We've got an integrator who needs a six-axis robot arm for machining, riding on a floor track. Their customer mills and trims long aluminium and composite structures that won't fit a gantry. The arm has to carry 220 kg at the flange and reach 2600 mm from its first axis to the wrist centre, with at least 9 m of track travel. The path is milled, so an axis that reverses mustn't leave a step in the surface. We'd build about 40 a year.

The track should do at least 1.3 m/s, and no joint may be slower than 75°/s. The arm must turn 150° either way on its base to work on both sides, tilt the wrist 100° either way, and roll forearm and tool 300° either way. The strip of foundation is 16 m long and 1.5 m wide, and takes 10 t in all. Chips and coolant get everywhere, so the arm has to be IP65. If the control fails with the carriage at full speed, the ends of the track must catch it.

The integrator brings the spindle and its hoses, which run outside the arm and need somewhere to hold on. The tool face is ISO 9409-1-160-6-M10: 200 h8 outside, 100 H7 pilot, six M10 on a 160 circle. They also bring the CNC cabinet with the drive electronics, 480 V three-phase, and it stands beside the track. We're a machine-tool builder, but remember that we have no gear grinder.

# The design

**What the reach and the payload ask**

The shoulder axis stands 355 mm in front of the base axis. The upper arm is 1033 long, and the wrist centre lies 1200 out and 200 up from the elbow. A2 leans forward by 85° at most, so the arm reaches 355 + 1033 × sin 85° + √(1200² + 200²) = 2601 mm. With an upper arm of 1030 it would end at 2598.

With the hand level, the payload acts about 2.5 m from the shoulder: 220 × 9.81 × 2.5 = 5.4 kNm. The links and the drives they carry weigh far more. I estimate 20 kNm at the shoulder (A2) and 7 kNm at the elbow (A3). At the wrist tilt, the payload asks 220 × 9.81 × 0.262 = 0.57 kNm.

**No step at reversal, with unground gears**

Our gear flanks stay as hardened, so they need play: 0.04 of the module on each wheel. At the shoulder, with module 6, that makes 0.48 mm at a pitch radius of 330. A single drive would let the wrist centre move 0.48 × 2250 / 330 = 3.3 mm, which rules it out.

Every axis therefore gets two complete drives, and the controller biases them against each other. Each of the six joints also has an optical scale on its output side, so wind-up in the gears is measured.

**A track of 9 m in a strip of 16 m**

A ball screw is the obvious machine-tool answer. But even clamped at both ends, an 80 mm screw over 9 m whirls at about 270 rpm, which with a lead of 40 gives 0.18 m/s against the 1.3 asked. A rack has no such limit. Two pinions of 24 teeth, module 4, run on it.

The bed is six equal iron modules, set at a pitch of one rack of 160 teeth, 2011 mm. One pattern thus serves 240 castings a year. Rails and rack are pushed against milled edges and bridge the seams; dowelled bars tie the modules.

Folded, each way cover is still 1 m long. Kept over the bed, the two would cut the travel from 10.2 to 8.5 m, so they fold away on frames that stand 1 m beyond each end.

Two shock absorbers of 5 kJ stand at each end. About 4.1 t at 1.5 m/s carries 4.6 kJ, or 5 with the rotors, and drives still pushing with 18 kN add 1.8 over the 100 mm stroke. That is 6.8 kJ against 10.

**Links in iron, held on both sides**

The links could be aluminium, but at 70 GPa against about 170 it needs some 2.4 times the wall for the same stiffness. The 10 t limit leaves room for iron. Turret, upper arm, elbow, fork and wrist are ductile iron, cored; the first three have walls of mostly 12 to 16 mm. Base, carriage and bed are grey iron.

The upper arm straddles the turret's drum. Its two crossed roller bearings are 710 mm apart between centres, so a sideways force at the wrist loads them as a pair with about 2250 / 710 = 3.2 times that force. An arm on one side would leave the whole moment to one ring of 445 pitch diameter. Elbow and wrist tilt are straddled too. A thin steel ring, ground to the measured gap, keeps two bearings from straining each other.

**Torque and speed, axis by axis**

Both motors pull together, and I count 90% of their torque as arriving. At A2, 2 × 0.9 × 42 Nm × 318 = 24 kNm against the estimated 20. At A3, 2 × 0.9 × 20 × 271 = 9.8 against 7. The base axis has 9.8 kNm, forearm roll and wrist tilt 1.5 each, tool roll 0.73. The track has 2 × 0.9 × 20 × 12 / 0.048 = 9 kN.

The slowest joint is A2: 4500 rpm / 318 is 85°/s, and it is set to 84. A balancer could relieve A2, but the motors hold the weight without it, and it would add another pivot and its friction.

Each A2 pinion pushes with 2620 Nm / 0.072 m = 36 kN. That is too much to hang on a small gearhead, so on A1 to A3 the pinion shaft runs in its own flanged taper roller unit. One stepped housing holds it with a spur stage and a bought 5:1 planetary stage. Two sizes of housing serve six drives.

**Where each joint ends**

The controller ends all travel. On A1 to A3, polyurethane buffers stand 2° beyond. The hardest steady push is A2 forward: peak torque and weight, 68 kNm on a lever of 0.432 m, press with 157 kN on a buffer that gives 235 at half its height. A1 is stopped by a separate steel pin, since a cast dog under the turret would keep it from standing on the mill's table.

**Cables through the axes**

Outside loops would snag as the arm turns to both sides, so the robot's own cables rise through the hollow A1, and those for the links above the turret pass the drum and climb inside the upper arm. Clamps on both sides of each main joint spread the twist. A coil in the elbow housing gives the wrist cables 2 m to twist in for the roll. The spindle's hoses run outside, held on threaded lugs on the elbow.

Each motor has one hybrid cable with its own round connector. They run from a panel on the bed through a steel energy chain of radius 135, which is 7.5 times the thickest cable. Two small boards collect the six scales' readings onto one trunk.

**Making 40 a year**

Large links are sand-cast, milled on the gantry and drilled in jigs. The largest castings are stress-relieved first. Gears are hobbed and hardened, and only their seats are ground. Skirts, hoods and small covers are laser-cut 2 to 6 mm steel. Bearings, servos, planetary stages, rails, rack and seals are bought.

**Building and servicing it**

The bed is levelled and spliced, then takes rails, rack and carriage. Base and turret follow. The upper arm is lowered over the drum, and trunnions and bearings go in from both sides; the elbow goes in the same way. The forearm and tool-roll units are built on the bench. Most read heads, the boards and the tool-roll motors' plugs are reached through screwed covers. A battery lubricator feeds the track's roller blocks and pinions.

**Check against the brief**

- Payload 220 kg: met statically by the estimated weights, with its centre at the flange. A2 keeps 4 kNm, or 1.6 kN at the outstretched flange, for continuous cutting. One drive gives only 12 kNm, so both must lift there, and the weight instead of the bias keeps the flanks closed.
- Reach 2600 mm: met, 2601 with A2 at its limit of 85°.
- Track travel: met, 10.2 m between buffers for the 9 asked. Speed: met, 1.5 m/s for 1.3.
- Joint speed: met, 84°/s at the slowest, where 75 is the least.
- Turning, tilt and roll: met, ±165°, ±120° and ±360° for ±150°, ±100° and ±300°.
- Strip: met, 14.1 m long with the cover frames and 1.29 m wide over the anchor plates, on 16 by 1.5 m.
- Mass: met by estimate, 8.5 t and 0.22 t of payload, of 10 t.
- Tool face: met, 200 h8, 100 H7 and six M10 on 160. Supply: met, all motors are 480 V. Hose fixing: met at the elbow, with two M8 threads on each of two lugs; the fork's cast pad still needs its threads.
- No gear grinder: met, the flanks we cut stay as hardened. 40 a year: not shown, the machining hours have to be worked out.
- Runaway carriage: met by calculation for the energy, 6.8 of 10 kJ; the strength of the stops and the arm's swing are to be tested.
- IP65 and reversal without a step: to be tested.

Some weak spots stay open. The buffers alone can't stop A1, A2 or A3 from full speed, which carry an estimated 8.7, 6.6 and 1.9 kJ; the safe limits must brake first, and buffers are changed after a hard hit. The integrator's cabinet therefore needs safety-rated monitoring of position and speed on these three axes, separate from the path control, which stops them short of the buffers. Its trip points have to be worked out from the braking angles before release, and will cost some speed near the limits; the model below doesn't have them yet. The track has no scale of its own and relies on its motors' encoders and the bias; if it leaves a step in the reversal test, it needs a linear scale along the bed. The tool-roll cables twist by up to about 340° a metre in the wrist, of the 360 they are chosen for, and will wear first; a twist test has to set their change interval before release. All fourteen motors at rated power would take over 100 kW, more than the 62 kW of a supply fused at 75 A, so the CNC has to slow all axes together along the path before their sum overloads the supply. The integrator has yet to confirm this and the safe monitoring.

design.py (build123d, millimetres) builds the pieces and their assembly, and ends with product, the parts list, where each made piece names the folder of its shop programs. Part 1 of 5:

FILE: design.py
"""Six-axis machining robot, 220 kg at 2600 mm, with twin drives on every axis, on its floor track."""

import math
from collections import defaultdict
from contextlib import contextmanager
from functools import cache
from types import SimpleNamespace as Sizes

from build123d import *


# ---------------------------------------------------------------- axes and pose
DECK_Z = 570  # top of the carriage
A2_X, A2_Z = 355, 1000  # from A1 and from the deck
UPPER_ARM = 1033
A4_Z, A5_X = 200, 1200  # from the elbow
FLANGE_X = 262  # from the wrist centre
LEAN, ELBOW_BEND, WRIST_BEND = -11.4, 15.4, 12
NEAR, FAR = -1, 1  # the side of the covers, the side of the gears

# ---------------------------------------------------------------- shop standards
STOCK = 4  # on cast faces that are machined
DRAFT = 1.5
WALL = 12
LEAD = 1  # lead-in chamfer
RUBBER_FIT, LIP_FIT = 0.3, 0.6  # a seal or cap in its bore, a lip on its land
BEARING_FIT, HOUSING_FIT = 0.015, 0.05  # k5 on the shaft, P7 in the housing
PILOT = 6  # length of a pilot
SHEET, BEND_R = 3, 3
BACKLASH = 0.04  # x module, on each wheel; the twin drive's preload takes it up. The flanks aren't ground after hardening
PITCH = {3: 0.5, 4: 0.7, 5: 0.8, 6: 1, 8: 1.25, 10: 1.5, 12: 1.75, 14: 1.5, 16: 2, 20: 2.5}  # M14 is the plugs' fine thread
CLEARANCE = {3: 3.4, 4: 4.5, 5: 5.5, 6: 6.6, 8: 9, 10: 11, 12: 13.5, 16: 17.5, 20: 22}
TAP_DRILL = {4: 3.3, 5: 4.2, 6: 5, 8: 6.8, 10: 8.5, 12: 10.2, 14: 12.5, 16: 14, 20: 17.5}
HEAD = {3: 5.5, 4: 7, 5: 8.5, 6: 10, 8: 13, 10: 16, 12: 18, 16: 24, 20: 30}  # ISO 4762
COUNTERBORE = {4: 8, 5: 10, 6: 11, 8: 15, 10: 18, 12: 20, 16: 26}
SOCKET = {3: 2.5, 4: 3, 5: 4, 6: 5, 8: 6, 10: 8, 12: 10, 16: 14, 20: 17}
KEYS = {28: (8, 7, 32), 32: (10, 8, 32), 35: (10, 8, 25), 48: (14, 9, 32)}  # DIN 6885 A, by shaft
DOWELS = {"Dowel": (8, 24), "Dowel 12x28": (12, 28), "Dowel 16x40": (16, 40)}  # ISO 2338 m6
# ISO 8752, heavy: where several pins join pieces that are drilled apart. They give by the tenths that the patterns differ, and leave no play; in shear a 12 bears 52 kN and a 16 85 kN
SPRING_PINS = {"Spring pin 12x40": (12, 40), "Spring pin 16x40": (16, 40), "Spring pin 16x80": (16, 80)}
WASHERS = {"Washer M20": (21, 37, 3), "Toothed washer M6": (6.4, 11, 0.7), "Toothed washer M8": (8.4, 15, 0.8)}  # ISO 7089 300 HV, DIN 6797 A


def play(d):
    """Of a pilot: more than bore and spigot stray together."""
    return round(0.06 + d / 4000, 2)


def slip(d):
    """A spigot for a bore of d."""
    return d - play(d)


def seat_for(d):
    """A bore for a bought part of d."""
    return d + play(d)


def shrunk(d):
    """A ground shaft for a hub of d that is shrunk on."""
    return d + round(0.01 + 0.0012 * d, 2)


def polar(r, angle):
    return r * math.cos(math.radians(angle)), r * math.sin(math.radians(angle))


def circle_of(d, count, start=0.0):
    return [polar(d / 2, start + 360 * k / count) for k in range(count)]


def corners(x, y):
    return [(x, y), (-x, y), (-x, -y), (x, -y)]


def spaced(count, pitch):
    return [(k - (count - 1) / 2) * pitch for k in range(count)]


def flipped(points):
    """The same points, seen from the other face."""
    return [(x, -y) for x, y in points]


# ---------------------------------------------------------------- geared servos inside
# flange, pilot, bolts: the gearhead's face; seat: where its screws' heads bear; shank, socket: its hollow output; neck: a right-angle stage puts the motor this far aside
# apart: the motor covers those screws, so it is bought apart and goes on after them; top_socket: its M23 socket stands on the rear cap's side
def servo(name, torque, rpm, ratio, grams, **sizes):
    return Sizes(name=name, torque=torque, rpm=rpm, ratio=ratio, grams=grams, **{"seat": 12, "adapter": 14, "apart": False, "neck": 0, "relieved": False, "rotor": True, "socket": 42, "top_socket": False, **sizes})


TRACK_SERVO = servo("Track", 20, 4000, 12, (12000, 15500), flange=170, pilot=110, nose=20, bolts=73, m=10, body=120, length=125, shank=32, motor=130, motor_length=265, rotor=False)
A1_SERVO = servo("A1", 20, 4500, 3, (4200, 15000), flange=88, pilot=64, nose=20, bolts=35, m=8, seat=66, body=88, length=80, adapter=42, shank=32, motor=130, motor_length=216, apart=True)
A2_SERVO = servo("A2", 42, 4500, 4, (11000, 31000), flange=96, pilot=64, nose=20, bolts=35, m=8, seat=116, body=100, length=125, shank=32, motor=165, motor_length=250, neck=164)
A3_SERVO = servo("A3", 20, 4500, 5, (2800, 12500), flange=76, pilot=54, nose=20, bolts=28, m=8, seat=46, body=76, length=60, adapter=26, shank=28, motor=130, motor_length=190, apart=True)
A4_SERVO = servo("A4", 6, 3000, 45, (3800, 5800), flange=98, pilot=92, nose=10, bolts=41, m=10, body=92, length=70, shank=32, motor=96, motor_length=190, relieved=True)
A5_SERVO = servo("A5", 6, 3000, 50, (6800, 5800), flange=112, pilot=72, nose=8, bolts=46, m=10, body=90, length=96, shank=32, motor=92, motor_length=190, neck=130)
A6_SERVO = servo("A6", 4, 3500, 28, (1800, 3200), flange=78, pilot=60, nose=8, bolts=32, m=6, body=70, length=55, shank=32, motor=74, motor_length=150, relieved=True, top_socket=True)
SERVOS = TRACK_SERVO, A1_SERVO, A2_SERVO, A3_SERVO, A4_SERVO, A5_SERVO, A6_SERVO
GEARHEAD_THREAD = {6: 15, 8: 16, 10: 21}
MOTOR_FACE = Sizes(t=14, pilot=110, high=3.5, screws=corners(51, 51), m=8, thread=18, hub=40, key=(8, 3))

# Pinions that sit in a gearhead's hollow output; gap: from its flange to their teeth
TRACK_PINION = Sizes(name="Track pinion", module=4, teeth=24, width=44, gap=42, servo=TRACK_SERVO)
LARGE_INPUT = Sizes(name="Large input pinion", module=2.5, teeth=17, width=38, gap=24, servo=A1_SERVO)
SMALL_INPUT = Sizes(name="Small input pinion", module=2, teeth=19, width=32, gap=24, servo=A3_SERVO)
A4_PINION = Sizes(name="A4 pinion", module=3, teeth=28, width=36, gap=35, servo=A4_SERVO)
A5_PINION = Sizes(name="A5 pinion", module=3, teeth=21, width=42, gap=20, servo=A5_SERVO)
A6_PINION = Sizes(name="A6 pinion", module=2.5, teeth=20, width=32, gap=31, servo=A6_SERVO)
SHANK_BLEND = 2  # where an overhung pinion's shank leaves its shoulder; at the rated torque no shank bends with more than 100 MPa

# The maker's stepped drive housing, large on A1 and A2, small on A3: its own spur stage under the lid, a bought planetary stage, and the pinion shaft. Heights from its foot
# The planetary stage and the shaft's bearing are sealed for life, so the spur stage keeps its stiff grease in every attitude.
# planets: hub and web are its splined output, shaft its hollow input, through which the centre screw draws shaft, bearing and output together
# flange: of the bearing's outer ring, which is screwed down in the housing's floor, so that the screws and not the fit take the pinion's tilt
LARGE = Sizes(name="Large", module=6, teeth=24, width=62, gap=10, pilot=170, bolts=196, m=12, steps=((224, 46), (250, 88), (296, 170)), sides=0, ribs=6, room=264, throat=116, floor=66, ledge=100,
              bearing=(70, 125, 58), grams=(3100, 1400), hub=84, splines=44, neck=62, wheel=59, wheel_top=180, input=LARGE_INPUT, lid=36, recess=15, lid_bolts=280, lid_holes=10,
              flange=Sizes(d=176, t=18, screws=circle_of(152, 12, 15), m=10),
              planets=Sizes(d=224, top=142, sunk=13, hub=90, web=(93, 102), shaft=48, rated=3000, radial=10, grams=(14600, 1200, 1200)))
SMALL = Sizes(name="Small", module=5, teeth=24, width=52, gap=8, pilot=140, bolts=168, m=10, steps=((196, 40), (232, 130)), sides=8, ribs=0, room=206, throat=92, floor=52, ledge=64,
              bearing=(55, 100, 46), grams=(1650, 720), hub=68, splines=34, neck=47, wheel=55, wheel_top=142, input=SMALL_INPUT, lid=38, recess=17, lid_bolts=226, lid_holes=8,
              flange=Sizes(d=148, t=14, screws=circle_of(126, 12, 15), m=8),
              planets=Sizes(d=192, top=110, sunk=16, hub=74, web=(77, 84), shaft=35, rated=1500, radial=6, grams=(8700, 750, 450)))
PLANET_RATIO, SPLINE, HOB_ROOM = 5, 1.5, 13  # the spline's module, and the length of the neck that its hob runs out in
FOOT_BOLTS, STAGE_BOLTS = (-112.5, -67.5, -22.5, 22.5, 67.5, 112.5), (-157.5, 157.5)  # degrees from the side away from the gear: through stage and foot into the link, and into the foot only
LID_M, LID_PLUG = 8, (-45, 0)


# ---------------------------------------------------------------- joints
def bearing(d, od, b, pitch, inner, outer, count, m_in, m_out, grams, outer_count=0):
    """A bolted crossed roller bearing: inner and outer are its bolt circles. That of A1 is made to order, and the others' inner rings are drilled to order."""
    outer_count = outer_count or count
    return Sizes(d=d, od=od, b=b, pitch=pitch, m_in=m_in, m_out=m_out, grams=grams, circle=inner, inner=circle_of(inner, count, 180 / count), outer=circle_of(outer, outer_count, 180 / outer_count))


# The gear rooms of A1 to A3 are filled with fluid grease, those of the wrist with a stiff one. Flanges, lids and covers are laid in flange sealant; screws are class 12.9, set with thread lock.
# Every scale lies in a dry room behind a shaft seal: in the wrist its carrier is a tube that reaches from the gear through the wall; head: the face that carries the read head
SMALL_TUBE = Sizes(flange=142, t=8, land=80, land_end=24, seal=(100, 10), hole=86, screws=circle_of(128, 4), m=5)
# land: the hub that the seal runs on; hollow: the cable way; drum, cheek, near, far: distances from the middle of the inner link's face, the cheek's inside, and the bearings' outer faces
# way: from the room under the near cover into the cheek, wide enough for the cables' plugs; guard: the bridge that carries them over the scale, and where they leave it
A1 = Sizes(name="A1", bearing=bearing(560, 768, 60, 660, 600, 736, 16, 16, 12, (56000, 41000)), land=768, seal=(796, 14), teeth=126, width=55, drive=LARGE, scale=480, collar=680, neck=(640, 24), gear_bolts=circle_of(710, 16), at=((208, 252), (152, 108)))
A2 = Sizes(name="A2", bearing=bearing(350, 540, 45, 445, 385, 505, 16, 16, 12, (20000, 15400), 24), land=425, seal=(465, 18), hollow=310, pilot=340, drum=243, cheek=250, near=335, far=420,
           teeth=110, rise=15, width=55, web=32, drive=LARGE, scale=552, carrier=16, at=((104, 84), (262, 72)),
           radius=375, recess=620, cover=378, cover_d=738, ring=37, cover_screws=16, rim=415, case=505, case_d=744, room=692, case_screws=36, plugs=(50, 180), case_pins=(80, 130, 240, 290),
           way=Sizes(w=170, inner=288, outer=345, floor=290, roof=356), guard=Sizes(r=296, posts=(37, 67), clamp=240, dive=306))
A3 = Sizes(name="A3", bearing=bearing(210, 380, 40, 297, 240, 350, 16, 12, 12, (12600, 8700)), land=280, seal=(310, 15), hollow=175, pilot=200, drum=168, cheek=175, near=240, far=374,
           teeth=90, rise=14, width=44, web=28, drive=SMALL, scale=384, carrier=16, at=((322, 45), (266, 90)),
           radius=256, recess=444, cover=280, cover_d=500, ring=45, cover_screws=12, rim=369, case=445, case_d=520, room=472, case_screws=24, plugs=(90, 215), case_pins=(120, 240, 285, 345),
           way=Sizes(w=108, inner=206, outer=228, floor=205, roof=272), guard=Sizes(r=209, posts=(37, 64), clamp=160, dive=208))
A4 = Sizes(name="A4", bearing=bearing(115, 240, 28, 178, 139, 217, 12, 10, 8, (4000, 2800)), land=165, lip=220, seal=(250, 14), hollow=92, teeth=84, rise=66, width=32, pinion=A4_PINION,
           scale=110, carrier=54, head=91, at=(252.5, 287.5), start=560, bulkhead=(95, 118), length=272, bore=262, nose=(296, 20, 57), seat=14, nose_screws=circle_of(278, 16, 11.25), nose_m=8,
           tube=Sizes(flange=160, t=10, land=125, land_end=32, seal=(150, 12), hole=130, screws=circle_of(139, 4, 15), m=6))
A5 = Sizes(name="A5", bearing=bearing(90, 210, 25, 148, 112, 187, 12, 8, 8, (2900, 2000)), land=130, seal=(160, 12), hollow=60, pilot=80, drum=106, cheek=111, near=165, far=165,
           teeth=58, rise=8, width=40, web=40, dish=146, pinion=A5_PINION, scale=65, carrier=46, head=73, tube=SMALL_TUBE, radius=124, case=234, room=200, case_floor=18)
A6 = Sizes(name="A6", bearing=bearing(80, 165, 22, 124, 97, 148, 10, 8, 5, (1480, 1120)), land=114, lip=150, seal=(170, 10), hollow=56, teeth=72, rise=20, width=28, pinion=A6_PINION,
           scale=65, carrier=46, head=0, tube=SMALL_TUBE, at=(249, 291), start=125, bulkhead=(0, 22), length=93, bore=192, nose=(228, 22, 24), seat=-10, nose_screws=[polar(107, a + s) for a in range(45, 360, 90) for s in (-17, 17)], nose_m=6)
JOINTS = A1, A2, A3, A4, A5, A6
TRUNNION_THREAD, CASE_M, CASE_ROOF = 30, 10, 9
LOBE = Sizes(rim=14, sunk=4, rib=14, ribs=(-55, 0, 55))  # the face that a gear case's lobe turns to the arm
HOLD_M, DOWEL_DEPTH = 12, 20  # the screws that hold a large trunnion until its bearing is on; how far a 16 dowel stands in each piece
A4_HOLD = Sizes(screws=circle_of(A4.bearing.circle, 3), m=5)  # keep the gear on its bearing until the fork's screws go in
FITTING_RING = 2.6  # ground at assembly to the measured gap, so that a joint's two bearings don't strain each other
PLUG = Sizes(m=14, length=12, collar=19, h=3, ring=1.5, socket=6)  # DIN 908 M14 x 1.5 on its sealing ring
SLEEVE_T, SLEEVE_FIT = 2, 0.08  # hardened and ground wear sleeves, shrunk on where a lip would run on iron
SLEEVES = {"A1": (A1.neck[0], A1.neck[1] - 1), "A4": (A4.lip, 24)}
SLEEVE_GRIP = {"A1": 0.3, "A4": SLEEVE_FIT}  # by which the free bore is smaller than its seat; the sleeve of A1 goes on at 120 deg C, and is drawn stretched, as it sits
SCALE_W, SCALE_T = 10, 5  # the rings are centred and bonded with retaining compound
READ_HEAD = Sizes(w=36, deep=16, h=16, gap=1, screws=[(-13, 0), (13, 0)], m=4, lead=(32, -2))
HEAD_PLATE = Sizes(w=52, h=68, t=6, screws=[(0, -25), (0, 25)], dowels=[(-16, -24), (16, 24)], spacer=20, window=(80, 24))  # carries the read head of A1

# ---------------------------------------------------------------- track
RACK_TEETH = 160
BED_LENGTH = RACK_TEETH * math.pi * TRACK_PINION.module  # one rack to a module
BED_MODULES, BED_END = 6, 7300
BED_START = BED_END - BED_MODULES * BED_LENGTH  # the near end
BED_UNDER, BED_FLANGE, BEAM_TOP, BED_TOP = 60, 92, 112, 250
BED_X = Sizes(flange=540, web=430, head=232, wall=18)
BED_GAP = 4
FEET_Y = spaced(5, BED_LENGTH / 5)
FOOT_X, RIB_Y, RIB_TOP, RIB_T = 492, 68, 180, 14
RAIL = Sizes(x=370, w=45, h=38, holes=spaced(19, 105), stagger=52.5, m=12)  # size 45, drilled to order
# The rails bridge the bed's seams, and are butted on either side of a module's middle; from and to, from that middle
RAILS = {"Rail": (RAIL.stagger, BED_LENGTH + RAIL.stagger), "Long end rail": (-BED_LENGTH / 2, RAIL.stagger), "Short end rail": (RAIL.stagger, BED_LENGTH / 2)}
BLOCK = Sizes(w=120, length=150, h=60, under=10, port=50, y=600, screws=corners(50, 40), m=10)
RACK = Sizes(pitch_x=228, w=46, h=40, screw_x=254, holes=spaced(16, BED_LENGTH / 16), m=10)
DATUM = Sizes(top=BED_TOP + 5, rack=RACK.pitch_x + RACK.w - TRACK_PINION.module, rail=RAIL.x - RAIL.w / 2)  # a raised strip, whose edges rack and rails are pushed against
SEAM = Sizes(x=305, lap=160, dowel=35, screws=(75, 135), m=12, bar=(35, 25))  # from a module's end: takes a splice bar or a bearer
CARRIAGE = Sizes(back=-624, front=540, half=790, under=BED_TOP + BLOCK.h, deck=20, wall=14, well=240, floor=30, cable_x=-102, ribs=(-190, 190, 772), end_rib=-772)
DRIVE_PLATE = Sizes(w=180, h=288, t=30, screws=corners(30, 132), m=12, bosses=(-132, 132))  # under each well
# A lubricator behind the front skirt feeds the four blocks, and a felt wheel on each track pinion, through steel pipes that pass the carriage's ribs
LUBRICATOR = Sizes(x=470, d=100, h=170, flange=(104, 152, 8), screws=[(0, -66), (0, 66)], m=6, head=(60, 90, 36), outlets=spaced(3, 18), pipe=6, crossings=(390, 430, 470), fitting=12)
FELT = Sizes(teeth=18, width=40, body=16, axle=12, m=10, thread=15)
FELT.y = TRACK_PINION.module * (TRACK_PINION.teeth + FELT.teeth) / 2
DRIVE_Y, DRIVE_X = 612, RACK.pitch_x - TRACK_PINION.module * TRACK_PINION.teeth / 2
SKIRT_FRONT, SKIRT_BACK, SKIRT_UNDER, SKIRT_KNEE = 565, -632, 260, 473
SKIRT_SCREWS = spaced(4, 460)
END_SCREWS, SKIRT_FLANGE = (-540, -300, -60, 460), 26
CLINCH_HOLE = 6.4  # M5
BOX = Sizes(x=172, w=286, length=300, h=220, t=2, foot=26, screws=(-110, 0, 110))
DECK_PLATE = Sizes(w=136, h=80, t=6, at=((-445, -680), (-455, -410)), screws=corners(56, 28), hole=60)
COVER = Sizes(back=-626, front=545, high=542, low=408, under=266, fold=26, cloth=2, pitch=42, overhang=1000, lip=22, screws=(-560, -200, 160, 520), plate=5, shoe=(356, 388), shoe_every=4)
# A steel energy chain, whose upper run carries itself; its radius is 7.5 diameters of the thickest cable. modules: those that have a tray
CHAIN = Sizes(x=-85, w=250, h=50, band=13, r=135, pitch=65, links=95, modules=3, moving=-752, bracket=(60, 6), screws=[(-100, 0), (100, 0)], m=6)
TRAY = Sizes(w=270, h=40, t=2, length=2000)
CHAIN.fixed, CHAIN.low = BED_START + (CHAIN.modules - 0.5) * BED_LENGTH + FEET_Y[-1], BEAM_TOP + TRAY.t + CHAIN.h / 2
CHAIN.high, CHAIN.bend = CHAIN.low + 2 * CHAIN.r, (CHAIN.fixed + CHAIN.moving + math.pi * CHAIN.r - CHAIN.links * CHAIN.pitch) / 2
BAR, BEARER_H = 40, 50  # bars of the end frames
LEG = Sizes(x=500, y=265, under=105, m=16)
# Two safety shock absorbers of 5 kJ at each end take a runaway: 4.1 t and the rotors at the full 1.5 m/s, 5 kJ, and 1.8 kJ from the drives' peak over the stroke, with 40 kN each
STOP = Sizes(w=90, h=76, t=50, at=45, z=344, d=50, stroke=100, body=(64, 200), flange=16, screws=corners(35, 26), m=10, joules=5000)
STRIKER = Sizes(w=100, t=50, x=320, face=782)  # cast under the deck
STRIKER.y = STRIKER.face - (DECK_Z - 4 - STOP.z - STOP.d / 2 + 8) * math.tan(math.radians(DRAFT))
TRAVEL = [end - s * (STOP.at + STOP.stroke + STRIKER.y) for s, end in ((-1, BED_START), (1, BED_END))]
# Earth terminals on bare seats: a strap over each seam of the bed, and one from the connector panel, whose bolt takes the cabinet's protective conductor
EARTH = Sizes(z=BEAM_TOP - 2, seat=44, straps=[(110, FEET_Y[0]), (110, FEET_Y[-1])], main=(170, FEET_Y[-1]), panel=205, m=8, wire=7)
LUG = Sizes(w=13, t=2, reach=23.5, barrel=11, d=7.5)

# ---------------------------------------------------------------- base and turret; heights from the deck
BASE = Sizes(top=381, flange=333, ring=386, neck=345, waist=255, knee=150, foot=385, wall=16, deck=373, deck_under=355, hole=380, rib=22, box=(440, 340, 73, 227), rear_box=402, pad=492, pad_h=40, pad_angle=34, spot=42)
BASE_BOLTS = [polar(445, a + s) for a in range(45, 360, 90) for s in spaced(4, 7.5)]
BASE_DOWELS = circle_of(944, 2, 45)
BASE_LUG = Sizes(x=404, w=28, z=(359, 379))  # marks the zero of A1; cut short to let the stop pin pass
BASE_RING_BOLTS = [polar(368, 7.5 * k) for k in range(48) if k % 6]
BASE_SEATS = Sizes(cutter=80, neck=16, r=395.5, stock=3)  # under the heads of those screws, from rib to rib
BASE_PLATE = Sizes(w=330, h=146, screws=[(x, y) for x in (-152, 0, 152) for y in (-62, 62)])
TURRET = Sizes(under=387, band=401, skirt=406, room=392, roof=500, mount=515, shoulder=520, rim=350, cone=608, cone_r=328, apex=806, half=238, rear=-205, knee=877, drum=350, shelf=128, seat=BASE.top + A1.bearing.b)
TURRET_LUG = Sizes(x=486, half=34, under=TURRET.under + 14)  # carries the stop pin of A1
TURRET_COVER = (-120, 860)
TURRET_HATCH_Z, TURRET_ENTRY = 806, (-118, 994)
PORTS = {"drain": (NEAR, -43, 432), "level": (FAR, -43, 468), "fill": (FAR, 43, 486)}  # of the A1 gear room: side, x, height

# ---------------------------------------------------------------- upper arm; z from A2 to A3
ARM_FRONT = ((325, 187), (262, 320), (236, 470), (236, 700), (256, UPPER_ARM))
ARM_REAR = ((-256, UPPER_ARM + 20), (-288, 860), (-325, 720), (-364, 550), (-383, 400), (-384, 240), (-375, 0))
ARM_NEAR = ((374, 330), (366, 430), (336, 560), (294, 700), (276, 830))
ARM_FAR = ((410, 330), (374, 466), (322, 560), (286, 670), (276, 800))
ARM_EDGE = 14
BRIDGE = Sizes(corner=388, apex=464, top=758, scoop=508, scoop_side=620, rise=42)
ACCESS = Sizes(d=130, t=4, hole=92, screws=circle_of(112, 6, 90), at=(-255, -68, 119), y=343, z=558, slope=16)
LIFTING_BOSS = Sizes(angle=53, top=312, y=230, d=56, m=20)
ARM_PLATE = Sizes(w=124, h=52, window=(76, 26), screws=corners(54, 18), at=(375, 14, 414, 8))  # y, x, z, slope
ARM_ENTRY = (362, -180, 512, 30)
HUB_PLUGS = ((NEAR, 310, 0, 2), (FAR, 330, 0, 2), (NEAR, 226, 1, 8))  # side, y, hub, degrees up from the front
HUB_THREAD = 8, 14  # for the gauge that finds an axis's zero; a screw keeps it clean
ENTRY = Sizes(w=78, h=62, t=8, window=(48, 42), screws=corners(32, 24), holes=corners(11, 10), d=19, m=5)
WIDE_ENTRY = Sizes(w=96, h=84, t=8, window=(62, 58), screws=corners(41, 35), holes=corners(13, 13), d=19, m=5)  # passes the M40 plugs of A2

# ---------------------------------------------------------------- elbow housing, fork and wrist; rows of x, half width, bottom, top, corner radius
ELBOW_ROWS = ((-110, 164, -120, 205, 60), (0, 164, -170, 258, 70), (110, 164, -190, 296, 78), (220, 164, -165, 328, 88), (330, 164, -52, 350, 104), (440, 164, 14, 363, 136), (520, 164, 35, 365, 162))
ELBOW = Sizes(drum=245, half=164, ring=170, recess=112, roof=92, pilot=190, hollow=170, lugs=((240, 380), (462, 384)), entry_dip=14)
HATCH = Sizes(w=212, h=108, x=396, z=174, window=(172, 70), screws=[(x, y) for x in spaced(5, 48) for y in (-45, 45)] + [(-96, 0), (96, 0)])
A4_BOLTS = [polar(160, a) for a in range(-36, 217, 12) if abs(a - 90) > 12]
A4_BODY = Sizes(flange=42, seat=30, spot=18, neck=144, step=113, main=150, box=(110, -220, 240), chin=(56, -166, -204, 340), sump=(210, 76, -252), ridge=(32, 174))
DUCT = Sizes(w=64, h=250, z=131, screws=[(x, y) for x in (-24, 24) for y in spaced(5, 56)], window=(30, 70))
FORK_ROWS = ((-342, 124, -124, 124, 122), (-300, 128, -130, 130, 124), (-250, 140, -134, 134, 104), (-170, 153, -130, 130, 74), (-90, 160, -124, 124, 52), (0, 160, -120, 120, 44))
FORK = Sizes(shoulder=37, slot=-228, belly_slot=-272, belly=98, entry=(-276, 140, 16), room=(-330, 176), cutter=(90, 18), pad=(-340, -262, 28, 146))
A5_CASE_SCREWS = [polar(114.5, a + s) for a in (45, 135) for s in (-12, 0, 12)] + [polar(114.5, a) for a in (196, 208, 220, 320, 332, 344)]
A5_CASE_DOWELS = [polar(114.5, a) for a in (10, 170)]
A5_CASE_PLUGS = {NEAR: [(0, 72), (-88, 0)], FAR: [(88, 0), (-88, 0)]}
ENCODER_ROOM = Sizes(y=15, boss=134, d=118, top=96, cover=130, t=6, screws=corners(56, 56), hole=48)  # on the far A5 case
WRIST = Sizes(top=108, rear=-112, belly=-169, belly_half=92, waist=-104, wall=24, bolts=corners(90, 86), bolt_flange=44, ridge=(40, 120))
BELLY_COVER = Sizes(w=176, h=216, x=10, screws=[(x, y) for x in (-80, 80) for y in spaced(5, 49)], window=(136, 176))
WRIST_COVER = Sizes(w=76, h=84, z=46, screws=corners(30, 34), window=(36, 30))
REAR_COVER = Sizes(w=168, h=144, z=-88, screws=[(x, y) for x in spaced(3, 75) for y in spaced(3, 64) if x or y], window=(132, 112))  # over the plugs of the A6 motors
A6_PLUG_Z = 60
FLANGE = Sizes(d=200, t=20, bolts=circle_of(160, 6, 30), m=10, pilot=100, dowel=(80, 0), dowel_d=10)  # ISO 9409-1-160-6-M10; a tool centres on the rim, h8, or in the pilot, H7
BOARD = Sizes(w=120, h=56, t=1.6, holes=[(x, y) for x in spaced(3, 55) for y in (-23, 23)], stand=8, ports=[(x, -18) for x in spaced(4, 24)], trunks=[(-40, 18), (40, 18)])
STANDOFF_H = SHEET + BOARD.stand + 1
LEAD_PLATE = Sizes(t=7, spacer=15, screws=[p for p in BOARD.holes if p[0]])  # grips the leads in front of the board's sockets

# ---------------------------------------------------------------- end stops
LIMITS = {"A1": (-165, 165), "A2": (-50, 85), "A3": (-155, 55)}
OVERTRAVEL = 2  # degrees from a limit to its buffer
ENDS = {name: (low - OVERTRAVEL, high + OVERTRAVEL) for name, (low, high) in LIMITS.items()}
BUFFER_PLATE, BUFFER_RIM = 4, 5  # the steel under a buffer, and how far its boss stands out round it
BACKING = 36  # the wall behind a buffer or its anvil


def stop_buffer(d, h, m, kn):
    """Solid polyurethane on a plate with a stud; kn: its force at half its height."""
    return Sizes(name=f"Stop buffer {d}", d=d, h=h + BUFFER_PLATE, m=m, stud=2 * m - 2, kn=kn)


STOP_BUFFERS = SMALL_BUFFER, MIDDLE_BUFFER, LARGE_BUFFER = stop_buffer(63, 32, 10, 94), stop_buffer(80, 40, 12, 150), stop_buffer(100, 50, 16, 235)
# A1: a pin under the turret's lug meets a buffer on either side of a lug at the base's rear
STOP_PIN = Sizes(r=448, z=348, shank=45, depth=80, head=76, length=80, gap=1, flats=54, screw_z=66, m=8)
STOP_LUG = Sizes(root=40, under=335, heel=432)  # its root lies between two screws of the ring, and above their seats
# The stops of A2 and A3 strike square. r, angle, y: the middle of each, from its axis and up from the front; dog: its outline, outward and along the blow
# A2: leaning back, a flat on the bridge's edge meets a buffer on the turret's knee; reaching forward, a buffer on the far cheek meets the end of a trench in the turret's far side
A2_BACK = Sizes(r=577, angle=127, y=160, w=130, foot=70, post=150, seat=46, slot=36, stroke=3)  # slot: between the post's two legs; stroke: the degrees that the cheeks have free beyond it
A2_FORWARD = Sizes(r=432, angle=322, y=308, w=104, dog=((-64, 0), (54, 0), (54, -14), (-88, -140)), rib=40, trench=490,
                   buttress=((110, 560), (110, 720), (0, 790), (-70, 660), (-70, 560)), core=((80, 570), (80, 690), (4, 746), (-46, 654), (-46, 570)), wall=24)
# A3: folded up, the end of a notch in the elbow's back meets a buffer on the bridge; folded down, a dog on its near flank meets a buffer at the end of a trench in the bridge
A3_UP = Sizes(r=354, angle=57, w=110, floor=300, post=100, rib=(-244, -208), rib_h=66)
A3_DOWN = Sizes(r=310, angle=258, y=120, w=84, dog=((-75, 0), (42, 0), (36, 36), (-110, 96)), trench=(362, 66), relief=(296, 100))  # radius and inner edge: of the trench, and of the far flank's room

# ---------------------------------------------------------------- cables
MOTOR_CABLE = {"Track": 14, "A1": 14, "A2": 18, "A3": 14, "A4": 10, "A5": 10, "A6": 10}
LEAD_D, PLUG_R = 4, 11
CABLE_D = {name: MOTOR_CABLE.get(name[:-1].strip(), 8) for name in ("A1a", "A1b", "trunk", "A2b", "A2a", "A3b", "A3a", "A4a", "A4b", "A5a", "A5b", "A6a", "A6b", "Track a", "Track b")}
LANE_W = [d + 2 for d in CABLE_D.values()]
LANE = {name: sum(LANE_W[:k]) + (LANE_W[k] - sum(LANE_W)) / 2 for k, name in enumerate(CABLE_D)}  # side by side along x
FORK_BORE = {"A6a": (0, 18), "A5b": (18, 0), "A6b": (0, -18), "A5a": (-18, 0), "A5": (0, 4), "A6": (0, -4)}  # y, z in the hollow A4
PIERCED = {"Turret": (14, 14, 0, 0), "Arm": (14, 14, 18, 18), "Elbow": (0, 0, 10, 10), "Near fork": (0, 0, 10, 0), "Far fork": (10, 8, 10, 10), "Wrist": (10, 10, 4, 4)}
# Every cable has a round connector of its own, by thread: pitch, and what its contacts carry
CONNECTORS = {40: (1.5, "630 V 70 A"), 23: (1, "630 V 30 A"), 12: (1, "60 V 4 A")}
CONNECTOR = Sizes(rear=45, flange=3, front=18, nut=5, plug=72)
SOCKETS = {name: (1.8 * x, 29 if k % 2 else -29, {18: 40, 8: 12}.get(CABLE_D[name], 23)) for k, (name, x) in enumerate(LANE.items())}  # x, y, thread
ARM_SOCKETS = {name: socket for name, socket in SOCKETS.items() if "Track" not in name}
BED_PANEL = Sizes(w=444, h=134, y=-20, foot=20, middle=70)  # takes the cabinet's plugs
DECK_PANEL = Sizes(x=-27, w=400, h=160, window=(364, 120), screws=[(x, y) for x in spaced(5, 94) for y in (-70, 70)])  # takes the arm's plugs, inside its base
WRIST_COUPLING = Sizes(x=275, y=-58, w=50, length=90, h=34, screws=[(0, -36), (0, 36)], m=5)  # on the floor of the elbow housing
# The harness is clamped on both sides of A1, A2 and A3, so that it twists by 180 degrees a metre at most, and only between the clamps
SHOULDER_LANE = {name: LANE[name] for name in ARM_SOCKETS if "A1" not in name} | {"lead": 81}
ELBOW_LANE = dict(zip(("trunk", "A4a", "A4b", "A5a", "A5b", "A6a", "A6b"), spaced(7, 12))) | {"lead": 46}
CLAMPS = {"Base": Sizes(lanes={name: LANE[name] for name in ARM_SOCKETS}, h=28, screws=[(-116, 0), (86, 0)]),
          "A2": Sizes(lanes=SHOULDER_LANE, h=28, screws=[(-92, 0), (92, 0)]), "A3": Sizes(lanes=ELBOW_LANE, h=20, screws=[(-56, 0), (56, 0)]),
          "A5": Sizes(lanes={"A6b": -64, "A6a": -52, "lead": -43}, h=20, screws=[(-74, 0), (-33, 0)]),
          "Turret": Sizes(lanes={name: x for name, (x, _) in zip(("A1a", "A1b"), ENTRY.holes)}, h=28, screws=[(-28, 0), (28, 0)])}
CLAMP_W, GUARD = 20, Sizes(t=5, spacer=35, edge=10, foot=24, thread=12)
HARNESS_POST = Sizes(x=(-130, 100), y=147, foot=44, h=270, clamp=255, screws=[(x, 175) for x in (-115, -15, 85)])  # on the deck, inside the base
TURRET_WEB, ELBOW_WEB = Sizes(y=190, t=24, z=-105, half=146, span=(-175, -85)), Sizes(y=118, t=20, z=50, half=92, span=(34, 100))  # cast across the far bores, for a clamp
# The cables of A1 are clamped down on the turret's back, under the edge of the arm's bridge as it leans back, and rise between their motors
# out: from their entry plate; bends: along the back from its knee, and off it
BACK_RUN = Sizes(out=52, bends=((87, 61), (54, CLAMPS["Turret"].h / 2), (-12, CLAMPS["Turret"].h / 2)), clamp=20, thread=9)
# The cables of A6 twist along the hollow A5, and leave it in one wide bend to a clamp under the wrist's roof; angle: of that bend's plane; y, r: its centre
TWIST = Sizes(angle=38, y=32, r=80)


# ================================================================ features
CUTS = []  # what is machined on the piece, in order; each one's frame has z toward the tool
HOLES, CHIPS = ("tap", "drill", "ream", "spot"), []


def frame(origin, x, z):
    return Plane(origin, x_dir=x, z_dir=z).location


def up(z, x=0, y=0):
    return Pos(x, y, z)


def down(z, x=0, y=0):
    return frame((x, y, z), (1, 0, 0), (0, 0, -1))


def side(s, y, x=0, z=0, slope=0):
    """Looks out of the near or far side; slope tips it upward."""
    return frame((x, s * y, z), (-s, 0, 0), (0, s, 0)) * Rot(-slope, 0, 0)


def front(x, y=0, z=0):
    return frame((x, y, z), (0, 1, 0), (1, 0, 0))


def back(x, y=0, z=0):
    return frame((x, y, z), (0, -1, 0), (-1, 0, 0))


def rod(d, z0, z1, at=Pos()):
    return Solid.make_cylinder(d / 2, z1 - z0, Plane(at * up(z0)))


def cone(d0, d1, z0, z1, at=Pos()):
    return Solid.make_cone(d0 / 2, d1 / 2, z1 - z0, Plane(at * up(z0)))


def block(x0, x1, y0, y1, z0, z1):
    return Solid.make_box(x1 - x0, y1 - y0, z1 - z0, Plane((x0, y0, z0)))


def slab(w, h, r, z0, z1, at=Pos(), taper=0):
    with BuildSketch(at * up(z0)) as outline:
        RectangleRounded(w, h, r)
    face = outline.sketch.face()
    return Solid.extrude_taper(face, face.normal_at() * (z1 - z0), taper) if taper else Solid.extrude(face, face.normal_at() * (z1 - z0))


def outline(points, r=0):
    """A flat face through the points, its corners rounded."""
    face = Face(Wire.make_polygon([(*p, 0) for p in points]))
    face = face if face.normal_at().Z > 0 else -face
    return face.fillet_2d(r, face.vertices()) if r else face


def prism(points, z0, z1, at=Pos(), r=0):
    face = at * up(z0) * outline(points, r)
    return Solid.extrude(face, Plane(at).z_dir * (z1 - z0))


def octagon(across, corner, z0, z1, at=Pos()):
    a, b = across / 2, across / 2 - corner
    return prism([(a, -b), (a, b), (b, a), (-b, a), (-a, b), (-a, -b), (-b, -a), (b, -a)], z0, z1, at, 2)


def spun(points, r=0, at=Pos()):
    """A section of (radius, z), revolved."""
    return at * Solid.revolve(Plane.XZ.location * outline(points, r), 360, Axis.Z)


def drafted(height):
    return height * math.tan(math.radians(DRAFT))


def take(*solids):
    add(list(solids), mode=Mode.SUBTRACT)


def machine(kind, at, solids, **sizes):
    CUTS.append(Sizes(kind=kind, at=at, **sizes))
    chips = [at * s for s in solids]
    if CHIPS:
        CHIPS[kind in HOLES].extend(chips)
    else:
        take(*chips)


@contextmanager
def machined(casting):
    """Starts from a casting; of the features that follow, first all faces and seats are cut, and then all holes."""
    add(casting)
    CHIPS.extend(([], []))
    yield
    for chips in CHIPS:
        take(*chips)
    CHIPS.clear()


def faced(at, d, inner=0, rise=STOCK + 1):
    """A round or ring-shaped face."""
    machine("face", at, [spun([(inner / 2, 0), (d / 2, 0), (d / 2, rise), (inner / 2, rise)])], d=d, inner=inner, rise=rise)


def padded(at, w, h, rise=STOCK + 1):
    """An oblong face; its corners have the cutter's radius."""
    machine("pad", at, [slab(w, h, 10, 0, rise)], w=w, h=h, rise=rise)


def edged(at, length, rise):
    """A straight datum edge along y, with the metal on its +x side."""
    machine("edge", at, [block(-20, 0, -length / 2, length / 2, 0, rise)], length=length, rise=rise)


def bored(at, d, depth, lead=LEAD, inner=0):
    """A seat from its mouth down; what stands within inner is left."""
    mouth = [(d / 2, -lead), (d / 2 + lead, 0)] if lead else [(d / 2, 0)]
    machine("bore", at * up(-depth), [spun([(inner / 2, 0), (d / 2, 0), *((r, z + depth) for r, z in mouth), (inner / 2, depth)])], d=d, inner=inner, rise=depth, lead=lead)


def spigot(at, d, height, outer, lead=LEAD):
    """A pilot and the shoulder round it, from the shoulder up."""
    machine("spigot", at, [spun([(d / 2, 0), (outer / 2, 0), (outer / 2, height), (d / 2 - lead, height), (d / 2, height - lead)])], d=outer, inner=d, rise=height, lead=lead)


def tapped(at, points, m, depth=None):
    """Threads, drilled two pitches deeper."""
    depth = depth or 2 * m
    drill = depth + 2 * PITCH[m]
    core = TAP_DRILL[m] / 2
    hole = spun([(0, 0.5), (m / 2, 0.5), (m / 2, -depth), (core, -depth), (core, -drill), (0, -drill - 0.36 * core)])
    machine("tap", at, [Pos(*p) * hole for p in points], points=points, m=m, depth=depth, drill=drill)


def drilled(at, points, m, depth, sunk=0):
    """Clearance holes, right through; sunk: the depth of their counterbores."""
    r, head = CLEARANCE[m] / 2, COUNTERBORE[m] / 2 if sunk else 0
    hole = spun([(0, 0.5), *([(head, 0.5), (head, -sunk), (r, -sunk)] if sunk else [(r, 0.5)]), (r, -depth - 1), (0, -depth - 1)])
    machine("drill", at, [Pos(*p) * hole for p in points], points=points, d=2 * r, depth=depth, head=2 * head, sunk=sunk)


def reamed(at, points, d, depth):
    machine("ream", at, [rod(d, -depth, 0, Pos(*p)) for p in points], points=points, d=d, depth=depth)


def spot_faced(at, points, d, depth):
    """Flat seats for screw heads, from the cast face down."""
    machine("spot", at, [rod(d, -depth, 0.5, Pos(*p)) for p in points], points=points, d=d, depth=depth)


def back_faced(at, d, neck, r, arcs=None, width=6):
    """Seats that look away from the tool, left by the top of a disc cutter: its middle runs on the radius r, all round in a bore, or outside over arcs of (from, to)."""
    with BuildSketch() as swept:
        for a, b in arcs or []:
            SlotArc(Edge.make_three_point_arc(*(polar(r, angle) for angle in (a, (a + b) / 2, b))), d)
        if not arcs:
            Circle(r + d / 2)
    machine("back", at, [Solid.extrude(face, (0, 0, -width)) for face in swept.sketch.faces()], d=d, neck=neck, r=r, arcs=arcs, depth=width)


def stepped(start, steps, way, lead):
    """(radius, z) along a row of (diameter, z of its end), with each edge that stands out chamfered; way: 1 outside, -1 in a bore."""
    points, ds = [], [d for d, _ in steps]
    for k, (d, end) in enumerate(steps):
        for z, other, inward in ((start, k - 1, 1), (end, k + 1, -1)):
            proud = d > 0 and (not 0 <= other < len(ds) or way * (d - ds[other]) > 2 * lead)
            points += [(d / 2 - way * lead, z), (d / 2, z + inward * lead)][::inward] if proud else [(d / 2, z)]
        start = end
    return points


def turned(start, outside, inside=None, lead=LEAD, blend=0):
    """A round piece along z from its rows of (diameter, z of its end); blend: the radius at the foot of the last one."""
    inside = inside or [(0, outside[-1][1])]
    CUTS.append(Sizes(kind="round", start=start, outside=outside, inside=inside, lead=lead, blend=blend))
    section = outline(stepped(start, outside, 1, lead) + stepped(start, inside, -1, lead)[::-1])
    if blend:
        section = section.fillet_2d(blend, section.vertices().sort_by_distance((outside[-1][0] / 2, outside[-2][1], 0))[:1])
    revolve(Plane.XZ.location * section, Axis.Z)


def tip(module, teeth):
    return module * (teeth + 2)


def tooth_outline(module, teeth, z0, backlash=BACKLASH):
    """Involute teeth, 20 degrees, one of them on +x. The hob's tip, rounded 0.2 module, leaves the root fillet."""
    r, nose, pressure = module * teeth / 2, 0.2 * module, math.radians(20)
    under, gap = 1.25 * module - nose, (math.pi / 2 + backlash) * module / 2
    corner = gap - under * math.tan(pressure) - nose / math.cos(pressure)
    involute = lambda a: math.tan(a) - a
    root = []  # rows of radius, degrees from the tooth's middle
    for normal in map(math.radians, (90, 50, 30, 20)):
        along = under / math.tan(normal)
        x, y = along + nose * math.cos(normal), r - under - nose * math.sin(normal)
        root.append((math.hypot(x, y), 180 / teeth - math.degrees(math.atan2(x, y) - (along - corner) / r)))
    radii = [root[-1][0] + (r + 1.05 * module - root[-1][0]) * f for f in (0.15, 0.4, 0.7, 1)]
    flank = root + [(q, 180 / teeth - math.degrees(gap / r - involute(pressure) + involute(math.acos(r * math.cos(pressure) / q)))) for q in radii]
    edges = []
    for a in (360 * k / teeth for k in range(teeth)):
        rising, falling, following = ([(*polar(q, middle + s * half), z0) for q, half in flank] for middle, s in ((a, -1), (a, 1), (a + 360 / teeth, -1)))
        edges += [Edge.make_spline(rising), Edge.make_line(rising[-1], falling[-1]), Edge.make_spline(falling[::-1]), Edge.make_line(falling[0], following[0])]
    return Wire(edges)


def toothed(module, teeth, z0, z1):
    gaps = Face(Wire.make_circle(tip(module, teeth) / 2 + 2, Plane.XY.offset(z0)), [tooth_outline(module, teeth, z0)])
    machine("hob", Pos(), [Solid.extrude(gaps, (0, 0, z1 - z0))], module=module, teeth=teeth, z0=z0, z1=z1)


def key_at(shaft, z):
    """On the floor of a shaft's keyway, x along the shaft."""
    return frame((key_floor(shaft), 0, z), (0, 0, 1), (1, 0, 0))


def key_floor(shaft):
    """From the shaft's axis to the floor of its keyway."""
    return shaft / 2 - round(0.6 * KEYS[shaft][1] * 2) / 2


def key_seat(shaft, z):
    w, h, length = KEYS[shaft]
    with BuildSketch() as slot:
        SlotOverall(length, w)
    machine("keyway", key_at(shaft, z), [Solid.extrude(slot.sketch.face(), (0, 0, h))], w=w, length=length, rise=shaft / 2 - key_floor(shaft))


def key_slot(shaft, z0, z1):
    w, h, _ = KEYS[shaft]
    reach = key_floor(shaft) + h + 0.3
    machine("broach", Pos(), [block(0, reach, -w / 2, w / 2, z0, z1)], w=w, reach=reach, z0=z0, z1=z1)


def flowing(rows, wall=0):
    """A smooth body along x through rows of (x, half width, bottom, top, corner radius)."""
    wires = []
    for x, half, z0, z1, r in rows:
        with BuildSketch(front(x, z=(z0 + z1) / 2)) as section:
            RectangleRounded(2 * (half - wall), z1 - z0 - 2 * wall, r - wall)
        wires.append(section.sketch.wire())
    return Solid.make_loft(wires)

def bent(path, t, z0, z1, at=Pos()):
    """A bent strip: path is its outside, the metal lies to the left of it."""
    points = [Vector(*p) for p in path]
    ways = [(b - a).normalized() for a, b in zip(points, points[1:])]
    left = [Vector(-w.Y, w.X) for w in ways]
    inner = [p + (a + b) * (t / (1 + a.dot(b))) for p, a, b in zip(points, [left[0], *left], [*left, left[-1]])]
    face = outline([(p.X, p.Y) for p in points + inner[::-1]])
    for p, q, a, b in zip(points[1:], inner[1:], ways, ways[1:]):
        for corner, r in zip((p, q) if a.cross(b).Z > 0 else (q, p), (BEND_R + t, BEND_R)):
            face = face.fillet_2d(r, [face.vertices().sort_by_distance(corner)[0]])
    return Solid.extrude(at * up(z0) * face, Plane(at).z_dir * (z1 - z0))


def cover_plate(w, h, screws, m=5, holes=(), t=SHEET):
    """A flat cover, round if h is 0; holes: further (x, y, d)."""
    with BuildPart() as plate:
        with BuildSketch():
            RectangleRounded(w, h, 6) if h else Circle(w / 2)
            with Locations(screws):
                Circle(CLEARANCE[m] / 2, mode=Mode.SUBTRACT)
            for x, y, d in holes:
                with Locations((x, y)):
                    Circle(d / 2, mode=Mode.SUBTRACT)
        extrude(amount=t)
    return plate.part


def cast_window(at, cover, deep=20, stock=STOCK):
    """The boss under an oblong cover, and its cored window."""
    add(slab(cover.w + 4, cover.h + 4, 8, -deep, stock, at))
    take(slab(*cover.window, 10, -deep - 14, STOCK + 1, at))


def window_seat(at, cover, rise=STOCK + 1):
    padded(at, cover.w + 10, cover.h + 10, rise)
    tapped(at, cover.screws, 5)


def centres(j):
    """From a joint's axis to its pinions."""
    pinion = j.drive if hasattr(j, "drive") else j.pinion
    return pinion.module * (j.teeth + pinion.teeth) / 2


def stage(d):
    """From a drive's pinion shaft to its input pinion."""
    return d.input.module * (d.wheel + d.input.teeth) / 2


def read_head_at(j, angle=90):
    return Rot(0, 0, angle - 90) * Pos(0, j.scale / 2 + SCALE_T + READ_HEAD.gap + READ_HEAD.deep / 2)


def drive_seat(at, d):
    """Takes a stepped drive housing; x points away from the gear."""
    bored(at, d.pilot, d.gap + d.width + 4)
    tapped(at, d.foot_bolts, d.m)
    reamed(at, d.dowels, 12, 16)


def hold_screws(j):
    return circle_of(j.bearing.circle, 2, 45)


def gear_dowels(j):
    """Spring pins; they carry the joint's torque from the gear through the far trunnion into the link."""
    return circle_of(j.bearing.circle, 4)


def trunnion_seat(at, j, s):
    bored(at, j.pilot, PILOT + 1)
    tapped(at, j.bearing.inner, j.bearing.m_in, TRUNNION_THREAD)
    tapped(at, hold_screws(j), HOLD_M)
    if s == FAR:
        reamed(at, gear_dowels(j), 16, DOWEL_DEPTH + 2)


def tube_seat(inside, head, j):
    """The seal's bore in a gear room's wall, and the read head's threads on the dry side."""
    bored(inside, j.tube.seal[0], j.tube.seal[1] + 2)
    tapped(head, READ_HEAD.screws, READ_HEAD.m, 7)


def bearing_seat(at, j):
    """A cheek's seats for bearing and seal, from the bearing's outer face."""
    b = j.bearing
    bored(at, seat_for(b.od), b.b)
    bored(at * up(-b.b), j.seal[0], j.seal[1] + 2)
    tapped(at * up(-b.b), b.outer, b.m_out, 1.5 * b.m_out)


def sleeve_seat(name):
    return SLEEVES[name][0] - 2 * SLEEVE_T + SLEEVE_FIT


def cored_seat(at, j, depth):
    take(rod(j.bearing.od - 2 * STOCK, STOCK - j.bearing.b, 60, at))
    take(rod(j.land + 12, -depth - 1, 0, at))


# ================================================================ track
BED_POCKET = Sizes(size=(BED_X.web - BED_X.head + 2 * drafted(BED_TOP - BED_UNDER + 2 * STOCK) - 2 * BED_X.wall, BED_LENGTH / 5 - 2 * BED_X.wall), top=BED_TOP - 34,
                   at=[Pos(s * (BED_X.web + BED_X.head) / 2, y) for s in (-1, 1) for y in FEET_Y])


@cache
def cast_bed():
    """Two hat-section beams, open below, tied by cross beams; ribs flank each foot."""
    half, x, top, under = (BED_LENGTH - BED_GAP) / 2, BED_X, BED_TOP + STOCK, BED_UNDER - STOCK
    mid, wide = (x.web + x.head) / 2, BED_POCKET.size[0] + 2 * x.wall
    with BuildPart() as bed:
        for s in (-1, 1):
            add(slab(wide, 2 * half, 12, under, top, Pos(s * mid, 0), DRAFT))
            add(slab(x.flange - x.web + 20, 2 * half - 30, 10, under, BED_FLANGE + STOCK, Pos(s * (x.flange + x.web - 20) / 2, 0), DRAFT))
            add(slab(DATUM.rail - DATUM.rack + 2 * STOCK, 2 * half - 12, 4, top - 1, DATUM.top + STOCK, Pos(s * (DATUM.rail + DATUM.rack) / 2, 0), DRAFT))
            for y in (f + r for f in FEET_Y for r in (-RIB_Y, RIB_Y)):
                sections = [(x.flange - 6, RIB_T / 2 + 2, BED_FLANGE), (x.web + 4, RIB_T / 2 - 1, RIB_TOP)]
                add(Solid.make_loft([Wire.make_polygon([(s * (x.web - 8), y - t, z), (s * reach, y - t, z), (s * reach, y + t, z), (s * (x.web - 8), y + t, z)]) for reach, t, z in sections], True))
        for y in FEET_Y[::2]:
            add(slab(2 * x.head + 16, 40, 4, under, BEAM_TOP, Pos(0, y), DRAFT))
        take(*(slab(*BED_POCKET.size, 20, under - 1, BED_POCKET.top, at, 2) for at in BED_POCKET.at))
    return bed.part


TRAY.screws = [(x, y) for y in FEET_Y[::2] for x, _ in CHAIN.screws]
SEAM.dowels = corners(SEAM.x, BED_LENGTH / 2 - SEAM.dowel)
BED_FEET = [(s * FOOT_X, y) for s in (-1, 1) for y in FEET_Y]


@cache
def make_bed_module():
    with BuildPart() as bed, machined(cast_bed()):
        for x, y in BED_FEET:
            faced(down(BED_UNDER, x, y), 110)
        length, rise = BED_LENGTH + 12, DATUM.top - BED_TOP + 1
        for s in (-1, 1):
            padded(up(DATUM.top, s * (DATUM.rail + DATUM.rack) / 2), DATUM.rail - DATUM.rack + 14, length)
        for edge, end in (DATUM.rail, BED_X.web + 6), (-DATUM.rail, -BED_X.web - 6), (DATUM.rack, BED_X.head - 6):
            padded(up(BED_TOP, (edge + end) / 2), abs(end - edge) - 1, length, rise)
            edged(up(BED_TOP, edge) * Rot(0, 0, 180 * (end > edge)), length, rise)
        for x, y in BED_FEET:
            faced(up(BED_FLANGE, x, y), 60)
        drilled(up(BED_FLANGE), BED_FEET, 20, BED_FLANGE - BED_UNDER)
        tapped(up(BED_TOP), [(s * RAIL.x, y) for s in (-1, 1) for y in RAIL.holes], RAIL.m)
        tapped(up(BED_TOP), [(RACK.screw_x, y) for y in RACK.holes], RACK.m)
        tapped(up(DATUM.top), [p for y in SEAM.screws for p in corners(SEAM.x, BED_LENGTH / 2 - y)], SEAM.m)
        reamed(up(DATUM.top), SEAM.dowels, 16, DOWEL_DEPTH + 2)
        tapped(up(BEAM_TOP, CHAIN.x), TRAY.screws, CHAIN.m, 14)
        for p in *EARTH.straps, EARTH.main:
            faced(up(EARTH.z, *p), EARTH.seat, rise=BEAM_TOP - EARTH.z + 1)
        tapped(up(EARTH.z), [*EARTH.straps, EARTH.main], EARTH.m)
    return bed.part


SPLICE_SCREWS = [(s * x, 0) for s in (-1, 1) for x in SEAM.screws]


@cache
def make_splice_bar():
    """Ties two bed modules, and keeps their datum edges in line."""
    w, h = SEAM.bar
    with BuildPart() as bar:
        add(block(-SEAM.lap, SEAM.lap, -w / 2, w / 2, 0, h))
        drilled(up(h), SPLICE_SCREWS, SEAM.m, h, SEAM.m + 1)
        reamed(up(h), [(-SEAM.dowel, 0), (SEAM.dowel, 0)], 16, h + 1)
    return bar.part


@cache
def make_cable_tray():
    w = TRAY.w / 2
    with BuildPart() as tray:
        add(bent([(-w, TRAY.h), (-w, 0), (w, 0), (w, TRAY.h)], TRAY.t, -TRAY.length / 2, TRAY.length / 2, Plane.XZ.location))
        take(*(rod(CLEARANCE[CHAIN.m], -1, TRAY.t + 1, Pos(*p)) for p in TRAY.screws))
    return tray.part


BED_PANEL_FACE = side(FAR, BED_PANEL.y + SHEET, z=BED_PANEL.middle)
BED_PANEL.screws = [(CHAIN.x + x, y) for x, y in CHAIN.screws]


@cache
def make_connector_panel():
    p = BED_PANEL
    with BuildPart() as panel:
        add(bent([(p.y, p.h), (p.y, 0), (p.foot, 0)], SHEET, -p.w / 2, p.w / 2, Plane.YZ.location))
        take(*(rod(m + 0.5, -SHEET - 1, 1, BED_PANEL_FACE * Pos(-x, y)) for x, y, m in SOCKETS.values()))
        take(*(rod(CLEARANCE[CHAIN.m], -1, SHEET + 1, Pos(*q)) for q in p.screws))
        take(rod(CLEARANCE[EARTH.m], -SHEET - 1, 1, BED_PANEL_FACE * Pos(-EARTH.panel, 0)))
    return panel.part


POST_FACE = side(NEAR, -HARNESS_POST.y, z=HARNESS_POST.clamp)


@cache
def make_harness_post():
    p = HARNESS_POST
    with BuildPart() as post:
        add(bent([(p.y, p.h), (p.y, 0), (p.y + p.foot, 0)], SHEET, *p.x, Plane.YZ.location))
        take(*(rod(CLEARANCE[5], -1, SHEET + 1, Pos(*q)) for q in p.screws))
        reamed(POST_FACE, CLAMPS["Base"].screws, CLINCH_HOLE, SHEET)
    return post.part


@cache
def make_connector_plate():
    p = DECK_PANEL
    return cover_plate(p.w, p.h, p.screws, holes=[(x - p.x, y, m + 0.5) for x, y, m in ARM_SOCKETS.values()])


BLOCKS = corners(RAIL.x, BLOCK.y)
BLOCK_PINS = [(RAIL.x + BLOCK.w / 2 + DOWELS["Dowel"][0] / 2, y + v) for y in (-BLOCK.y, BLOCK.y) for _, v in BLOCK.screws[1:3]]  # the blocks on the rack's side are pushed against them
CHAIN_SEAT = down(CHAIN.high + CHAIN.h / 2 - DECK_Z, CHAIN.x, CHAIN.moving)
WELL_FLOOR = CARRIAGE.under + CARRIAGE.floor - DECK_Z
LUBRICATOR_SEAT = down(-CARRIAGE.deck, LUBRICATOR.x)
LUBRICATOR.z = -CARRIAGE.deck - LUBRICATOR.h - LUBRICATOR.head[2] / 2
BOX_SCREWS = [(x, BOX.length / 2 + BOX.foot / 2 + 1) for x in BOX.screws]
SKIRT_HOLES = {"front": [(CARRIAGE.front - 12, y) for y in SKIRT_SCREWS], "rear": [(CARRIAGE.back + 10, y) for y in SKIRT_SCREWS]}
END_HOLES = {s: [(x, s * (CARRIAGE.half - 17)) for x in END_SCREWS] for s in (NEAR, FAR)}


def box_at(s):
    return Pos(BOX.x, s * DRIVE_Y) * Rot(0, 0, 90 + 90 * s)


def moved(at, points):
    return [tuple((at * Pos(*p)).position)[:2] for p in points]


@cache
def cast_carriage():
    """A deck on a frame of ribs, with a well for each track drive."""
    c, high, deep = CARRIAGE, DECK_Z - CARRIAGE.under + STOCK, STOCK - WELL_FLOOR
    thick, length = c.wall + 2 * drafted(high), 2 * (c.half - SHEET - 4)
    hanging = lambda w, h, depth, x, y: slab(w, h, min(w, h) / 2 - 1 if min(w, h) < 50 else 20, 4, depth, down(0, x, y), DRAFT)
    with BuildPart() as carriage:
        add(slab(c.front - c.back, length, 6, 0, c.deck + STOCK, down(STOCK, (c.front + c.back) / 2), DRAFT))
        add([hanging(thick, length - 8, high, x, 0) for x in (-RAIL.x, RAIL.x)])
        add([hanging(2 * RAIL.x, thick - 8, high - 60, 0, y) for y in c.ribs])
        over_chain = -CHAIN_SEAT.position.Z
        add([hanging(2 * RAIL.x, thick - 8, over_chain - 2, 0, c.end_rib), *(hanging(50, 56, over_chain, CHAIN.x + x, CHAIN.moving) for x, _ in CHAIN.screws)])
        add([hanging(BLOCK.w + 22 + pins, thick + 10, high, x + pins / 2, y + dy) for x, y in BLOCKS for _, dy in BLOCK.screws[1:3] for pins in [14 * (x > 0)]])
        add([hanging(STRIKER.w, STRIKER.t, high - STOCK - 2, x, y) for x, y in corners(STRIKER.x, STRIKER.face - STRIKER.t / 2)])
        add([hanging(170, 170, 56, x, y) for x, y in circle_of(2 * 445, 4, 45)])
        for s in (NEAR, FAR):
            well = down(0, DRIVE_X, s * DRIVE_Y)
            add(cone(c.well + 2 * c.wall + 4 * drafted(deep), c.well + 2 * c.wall + 2 * drafted(deep), 4, deep, well))
            add([hanging(120, 52, deep, DRIVE_X, s * DRIVE_Y + y) for y in DRIVE_PLATE.bosses])
            take(cone(c.well, c.well + 2 * drafted(deep), -STOCK, deep, well))
        take(*(cone(DECK_PLATE.hole, DECK_PLATE.hole + 2, -STOCK, c.deck + 1, down(0, *p)) for p in DECK_PLATE.at))
        take(slab(*DECK_PANEL.window, 12, -STOCK, c.deck + 1, down(0, DECK_PANEL.x), -DRAFT))
    return carriage.part


@cache
def make_carriage():
    c = CARRIAGE
    with BuildPart() as carriage, machined(cast_carriage()):
        for x in (-RAIL.x, RAIL.x):
            padded(down(c.under - DECK_Z, x), BLOCK.w + 56, 2 * c.half + 10)
        tapped(down(c.under - DECK_Z), [(x + u, y + v) for x, y in BLOCKS for u, v in BLOCK.screws], BLOCK.m)
        reamed(down(c.under - DECK_Z), BLOCK_PINS, 8, 18)
        tapped(CHAIN_SEAT, CHAIN.screws, CHAIN.m, 16)
        tapped(LUBRICATOR_SEAT, LUBRICATOR.screws, LUBRICATOR.m)
        for rib, ys in (front(RAIL.x + c.wall, z=LUBRICATOR.z), LUBRICATOR.crossings[:2]), (back(-RAIL.x - c.wall, z=LUBRICATOR.z), LUBRICATOR.crossings[1:2]):
            drilled(rib, [(s * y, 0) for y in ys for s in (NEAR, FAR)], LUBRICATOR.pipe, 2 * c.wall)
        for s in (NEAR, FAR):
            seat = down(WELL_FLOOR, DRIVE_X, s * DRIVE_Y)
            padded(seat, DRIVE_PLATE.w + 10, DRIVE_PLATE.h + 4)
            tapped(seat, DRIVE_PLATE.screws, DRIVE_PLATE.m)
        padded(up(0, (c.front + c.back) / 2), c.front - c.back + 12, 2 * c.half)
        tapped(up(0), BASE_BOLTS, 20, 36)
        reamed(up(0), BASE_DOWELS, 16, DOWEL_DEPTH + 2)
        small = [*SKIRT_HOLES["front"], *SKIRT_HOLES["rear"], *END_HOLES[NEAR], *END_HOLES[FAR], *moved(Pos(DECK_PANEL.x, 0), DECK_PANEL.screws), *HARNESS_POST.screws]
        tapped(up(0), small + [p for s in (NEAR, FAR) for p in moved(box_at(s), BOX_SCREWS)] + [p for at in DECK_PLATE.at for p in moved(Pos(*at), DECK_PLATE.screws)], 5)
    return carriage.part


@cache
def make_drive_plate():
    p, g = DRIVE_PLATE, TRACK_SERVO
    with BuildPart() as plate:
        add(slab(p.w, p.h, 8, 0, p.t))
        bored(up(p.t), seat_for(g.pilot), p.t + 0.5)
        tapped(up(p.t), corners(g.bolts, g.bolts), g.m, GEARHEAD_THREAD[g.m])
        drilled(up(p.t), p.screws, p.m, p.t)
        tapped(down(0, 0, FELT.y), [(0, 0)], FELT.m, FELT.thread + 3)
    return plate.part


def skirt(path, holes):
    half = CARRIAGE.half - SHEET - 0.5
    with BuildPart() as sheet:
        add(bent(path, SHEET, -half, half, Plane.XZ.location))
        take(*(rod(CLEARANCE[5], -1, SHEET + 1, Pos(*p)) for p in holes))
    return sheet.part


@cache
def make_front_skirt():
    path = [(SKIRT_FRONT, SKIRT_UNDER - DECK_Z), (SKIRT_FRONT, SKIRT_KNEE - DECK_Z), (CARRIAGE.front + 8, SHEET), (CARRIAGE.front - SKIRT_FLANGE, SHEET)]
    return skirt(path, SKIRT_HOLES["front"])


@cache
def make_rear_skirt():
    return skirt([(CARRIAGE.back + SKIRT_FLANGE, SHEET), (SKIRT_BACK, SHEET), (SKIRT_BACK, SKIRT_UNDER - DECK_Z)], SKIRT_HOLES["rear"])


def cover_top(x):
    """The folding covers fall toward the front, to shed chips."""
    return COVER.high + (COVER.low - COVER.high) * (x - COVER.back) / (COVER.front - COVER.back)


COVER_SCREWS = [(x, cover_top(x) + COVER.lip / 2) for x in COVER.screws]
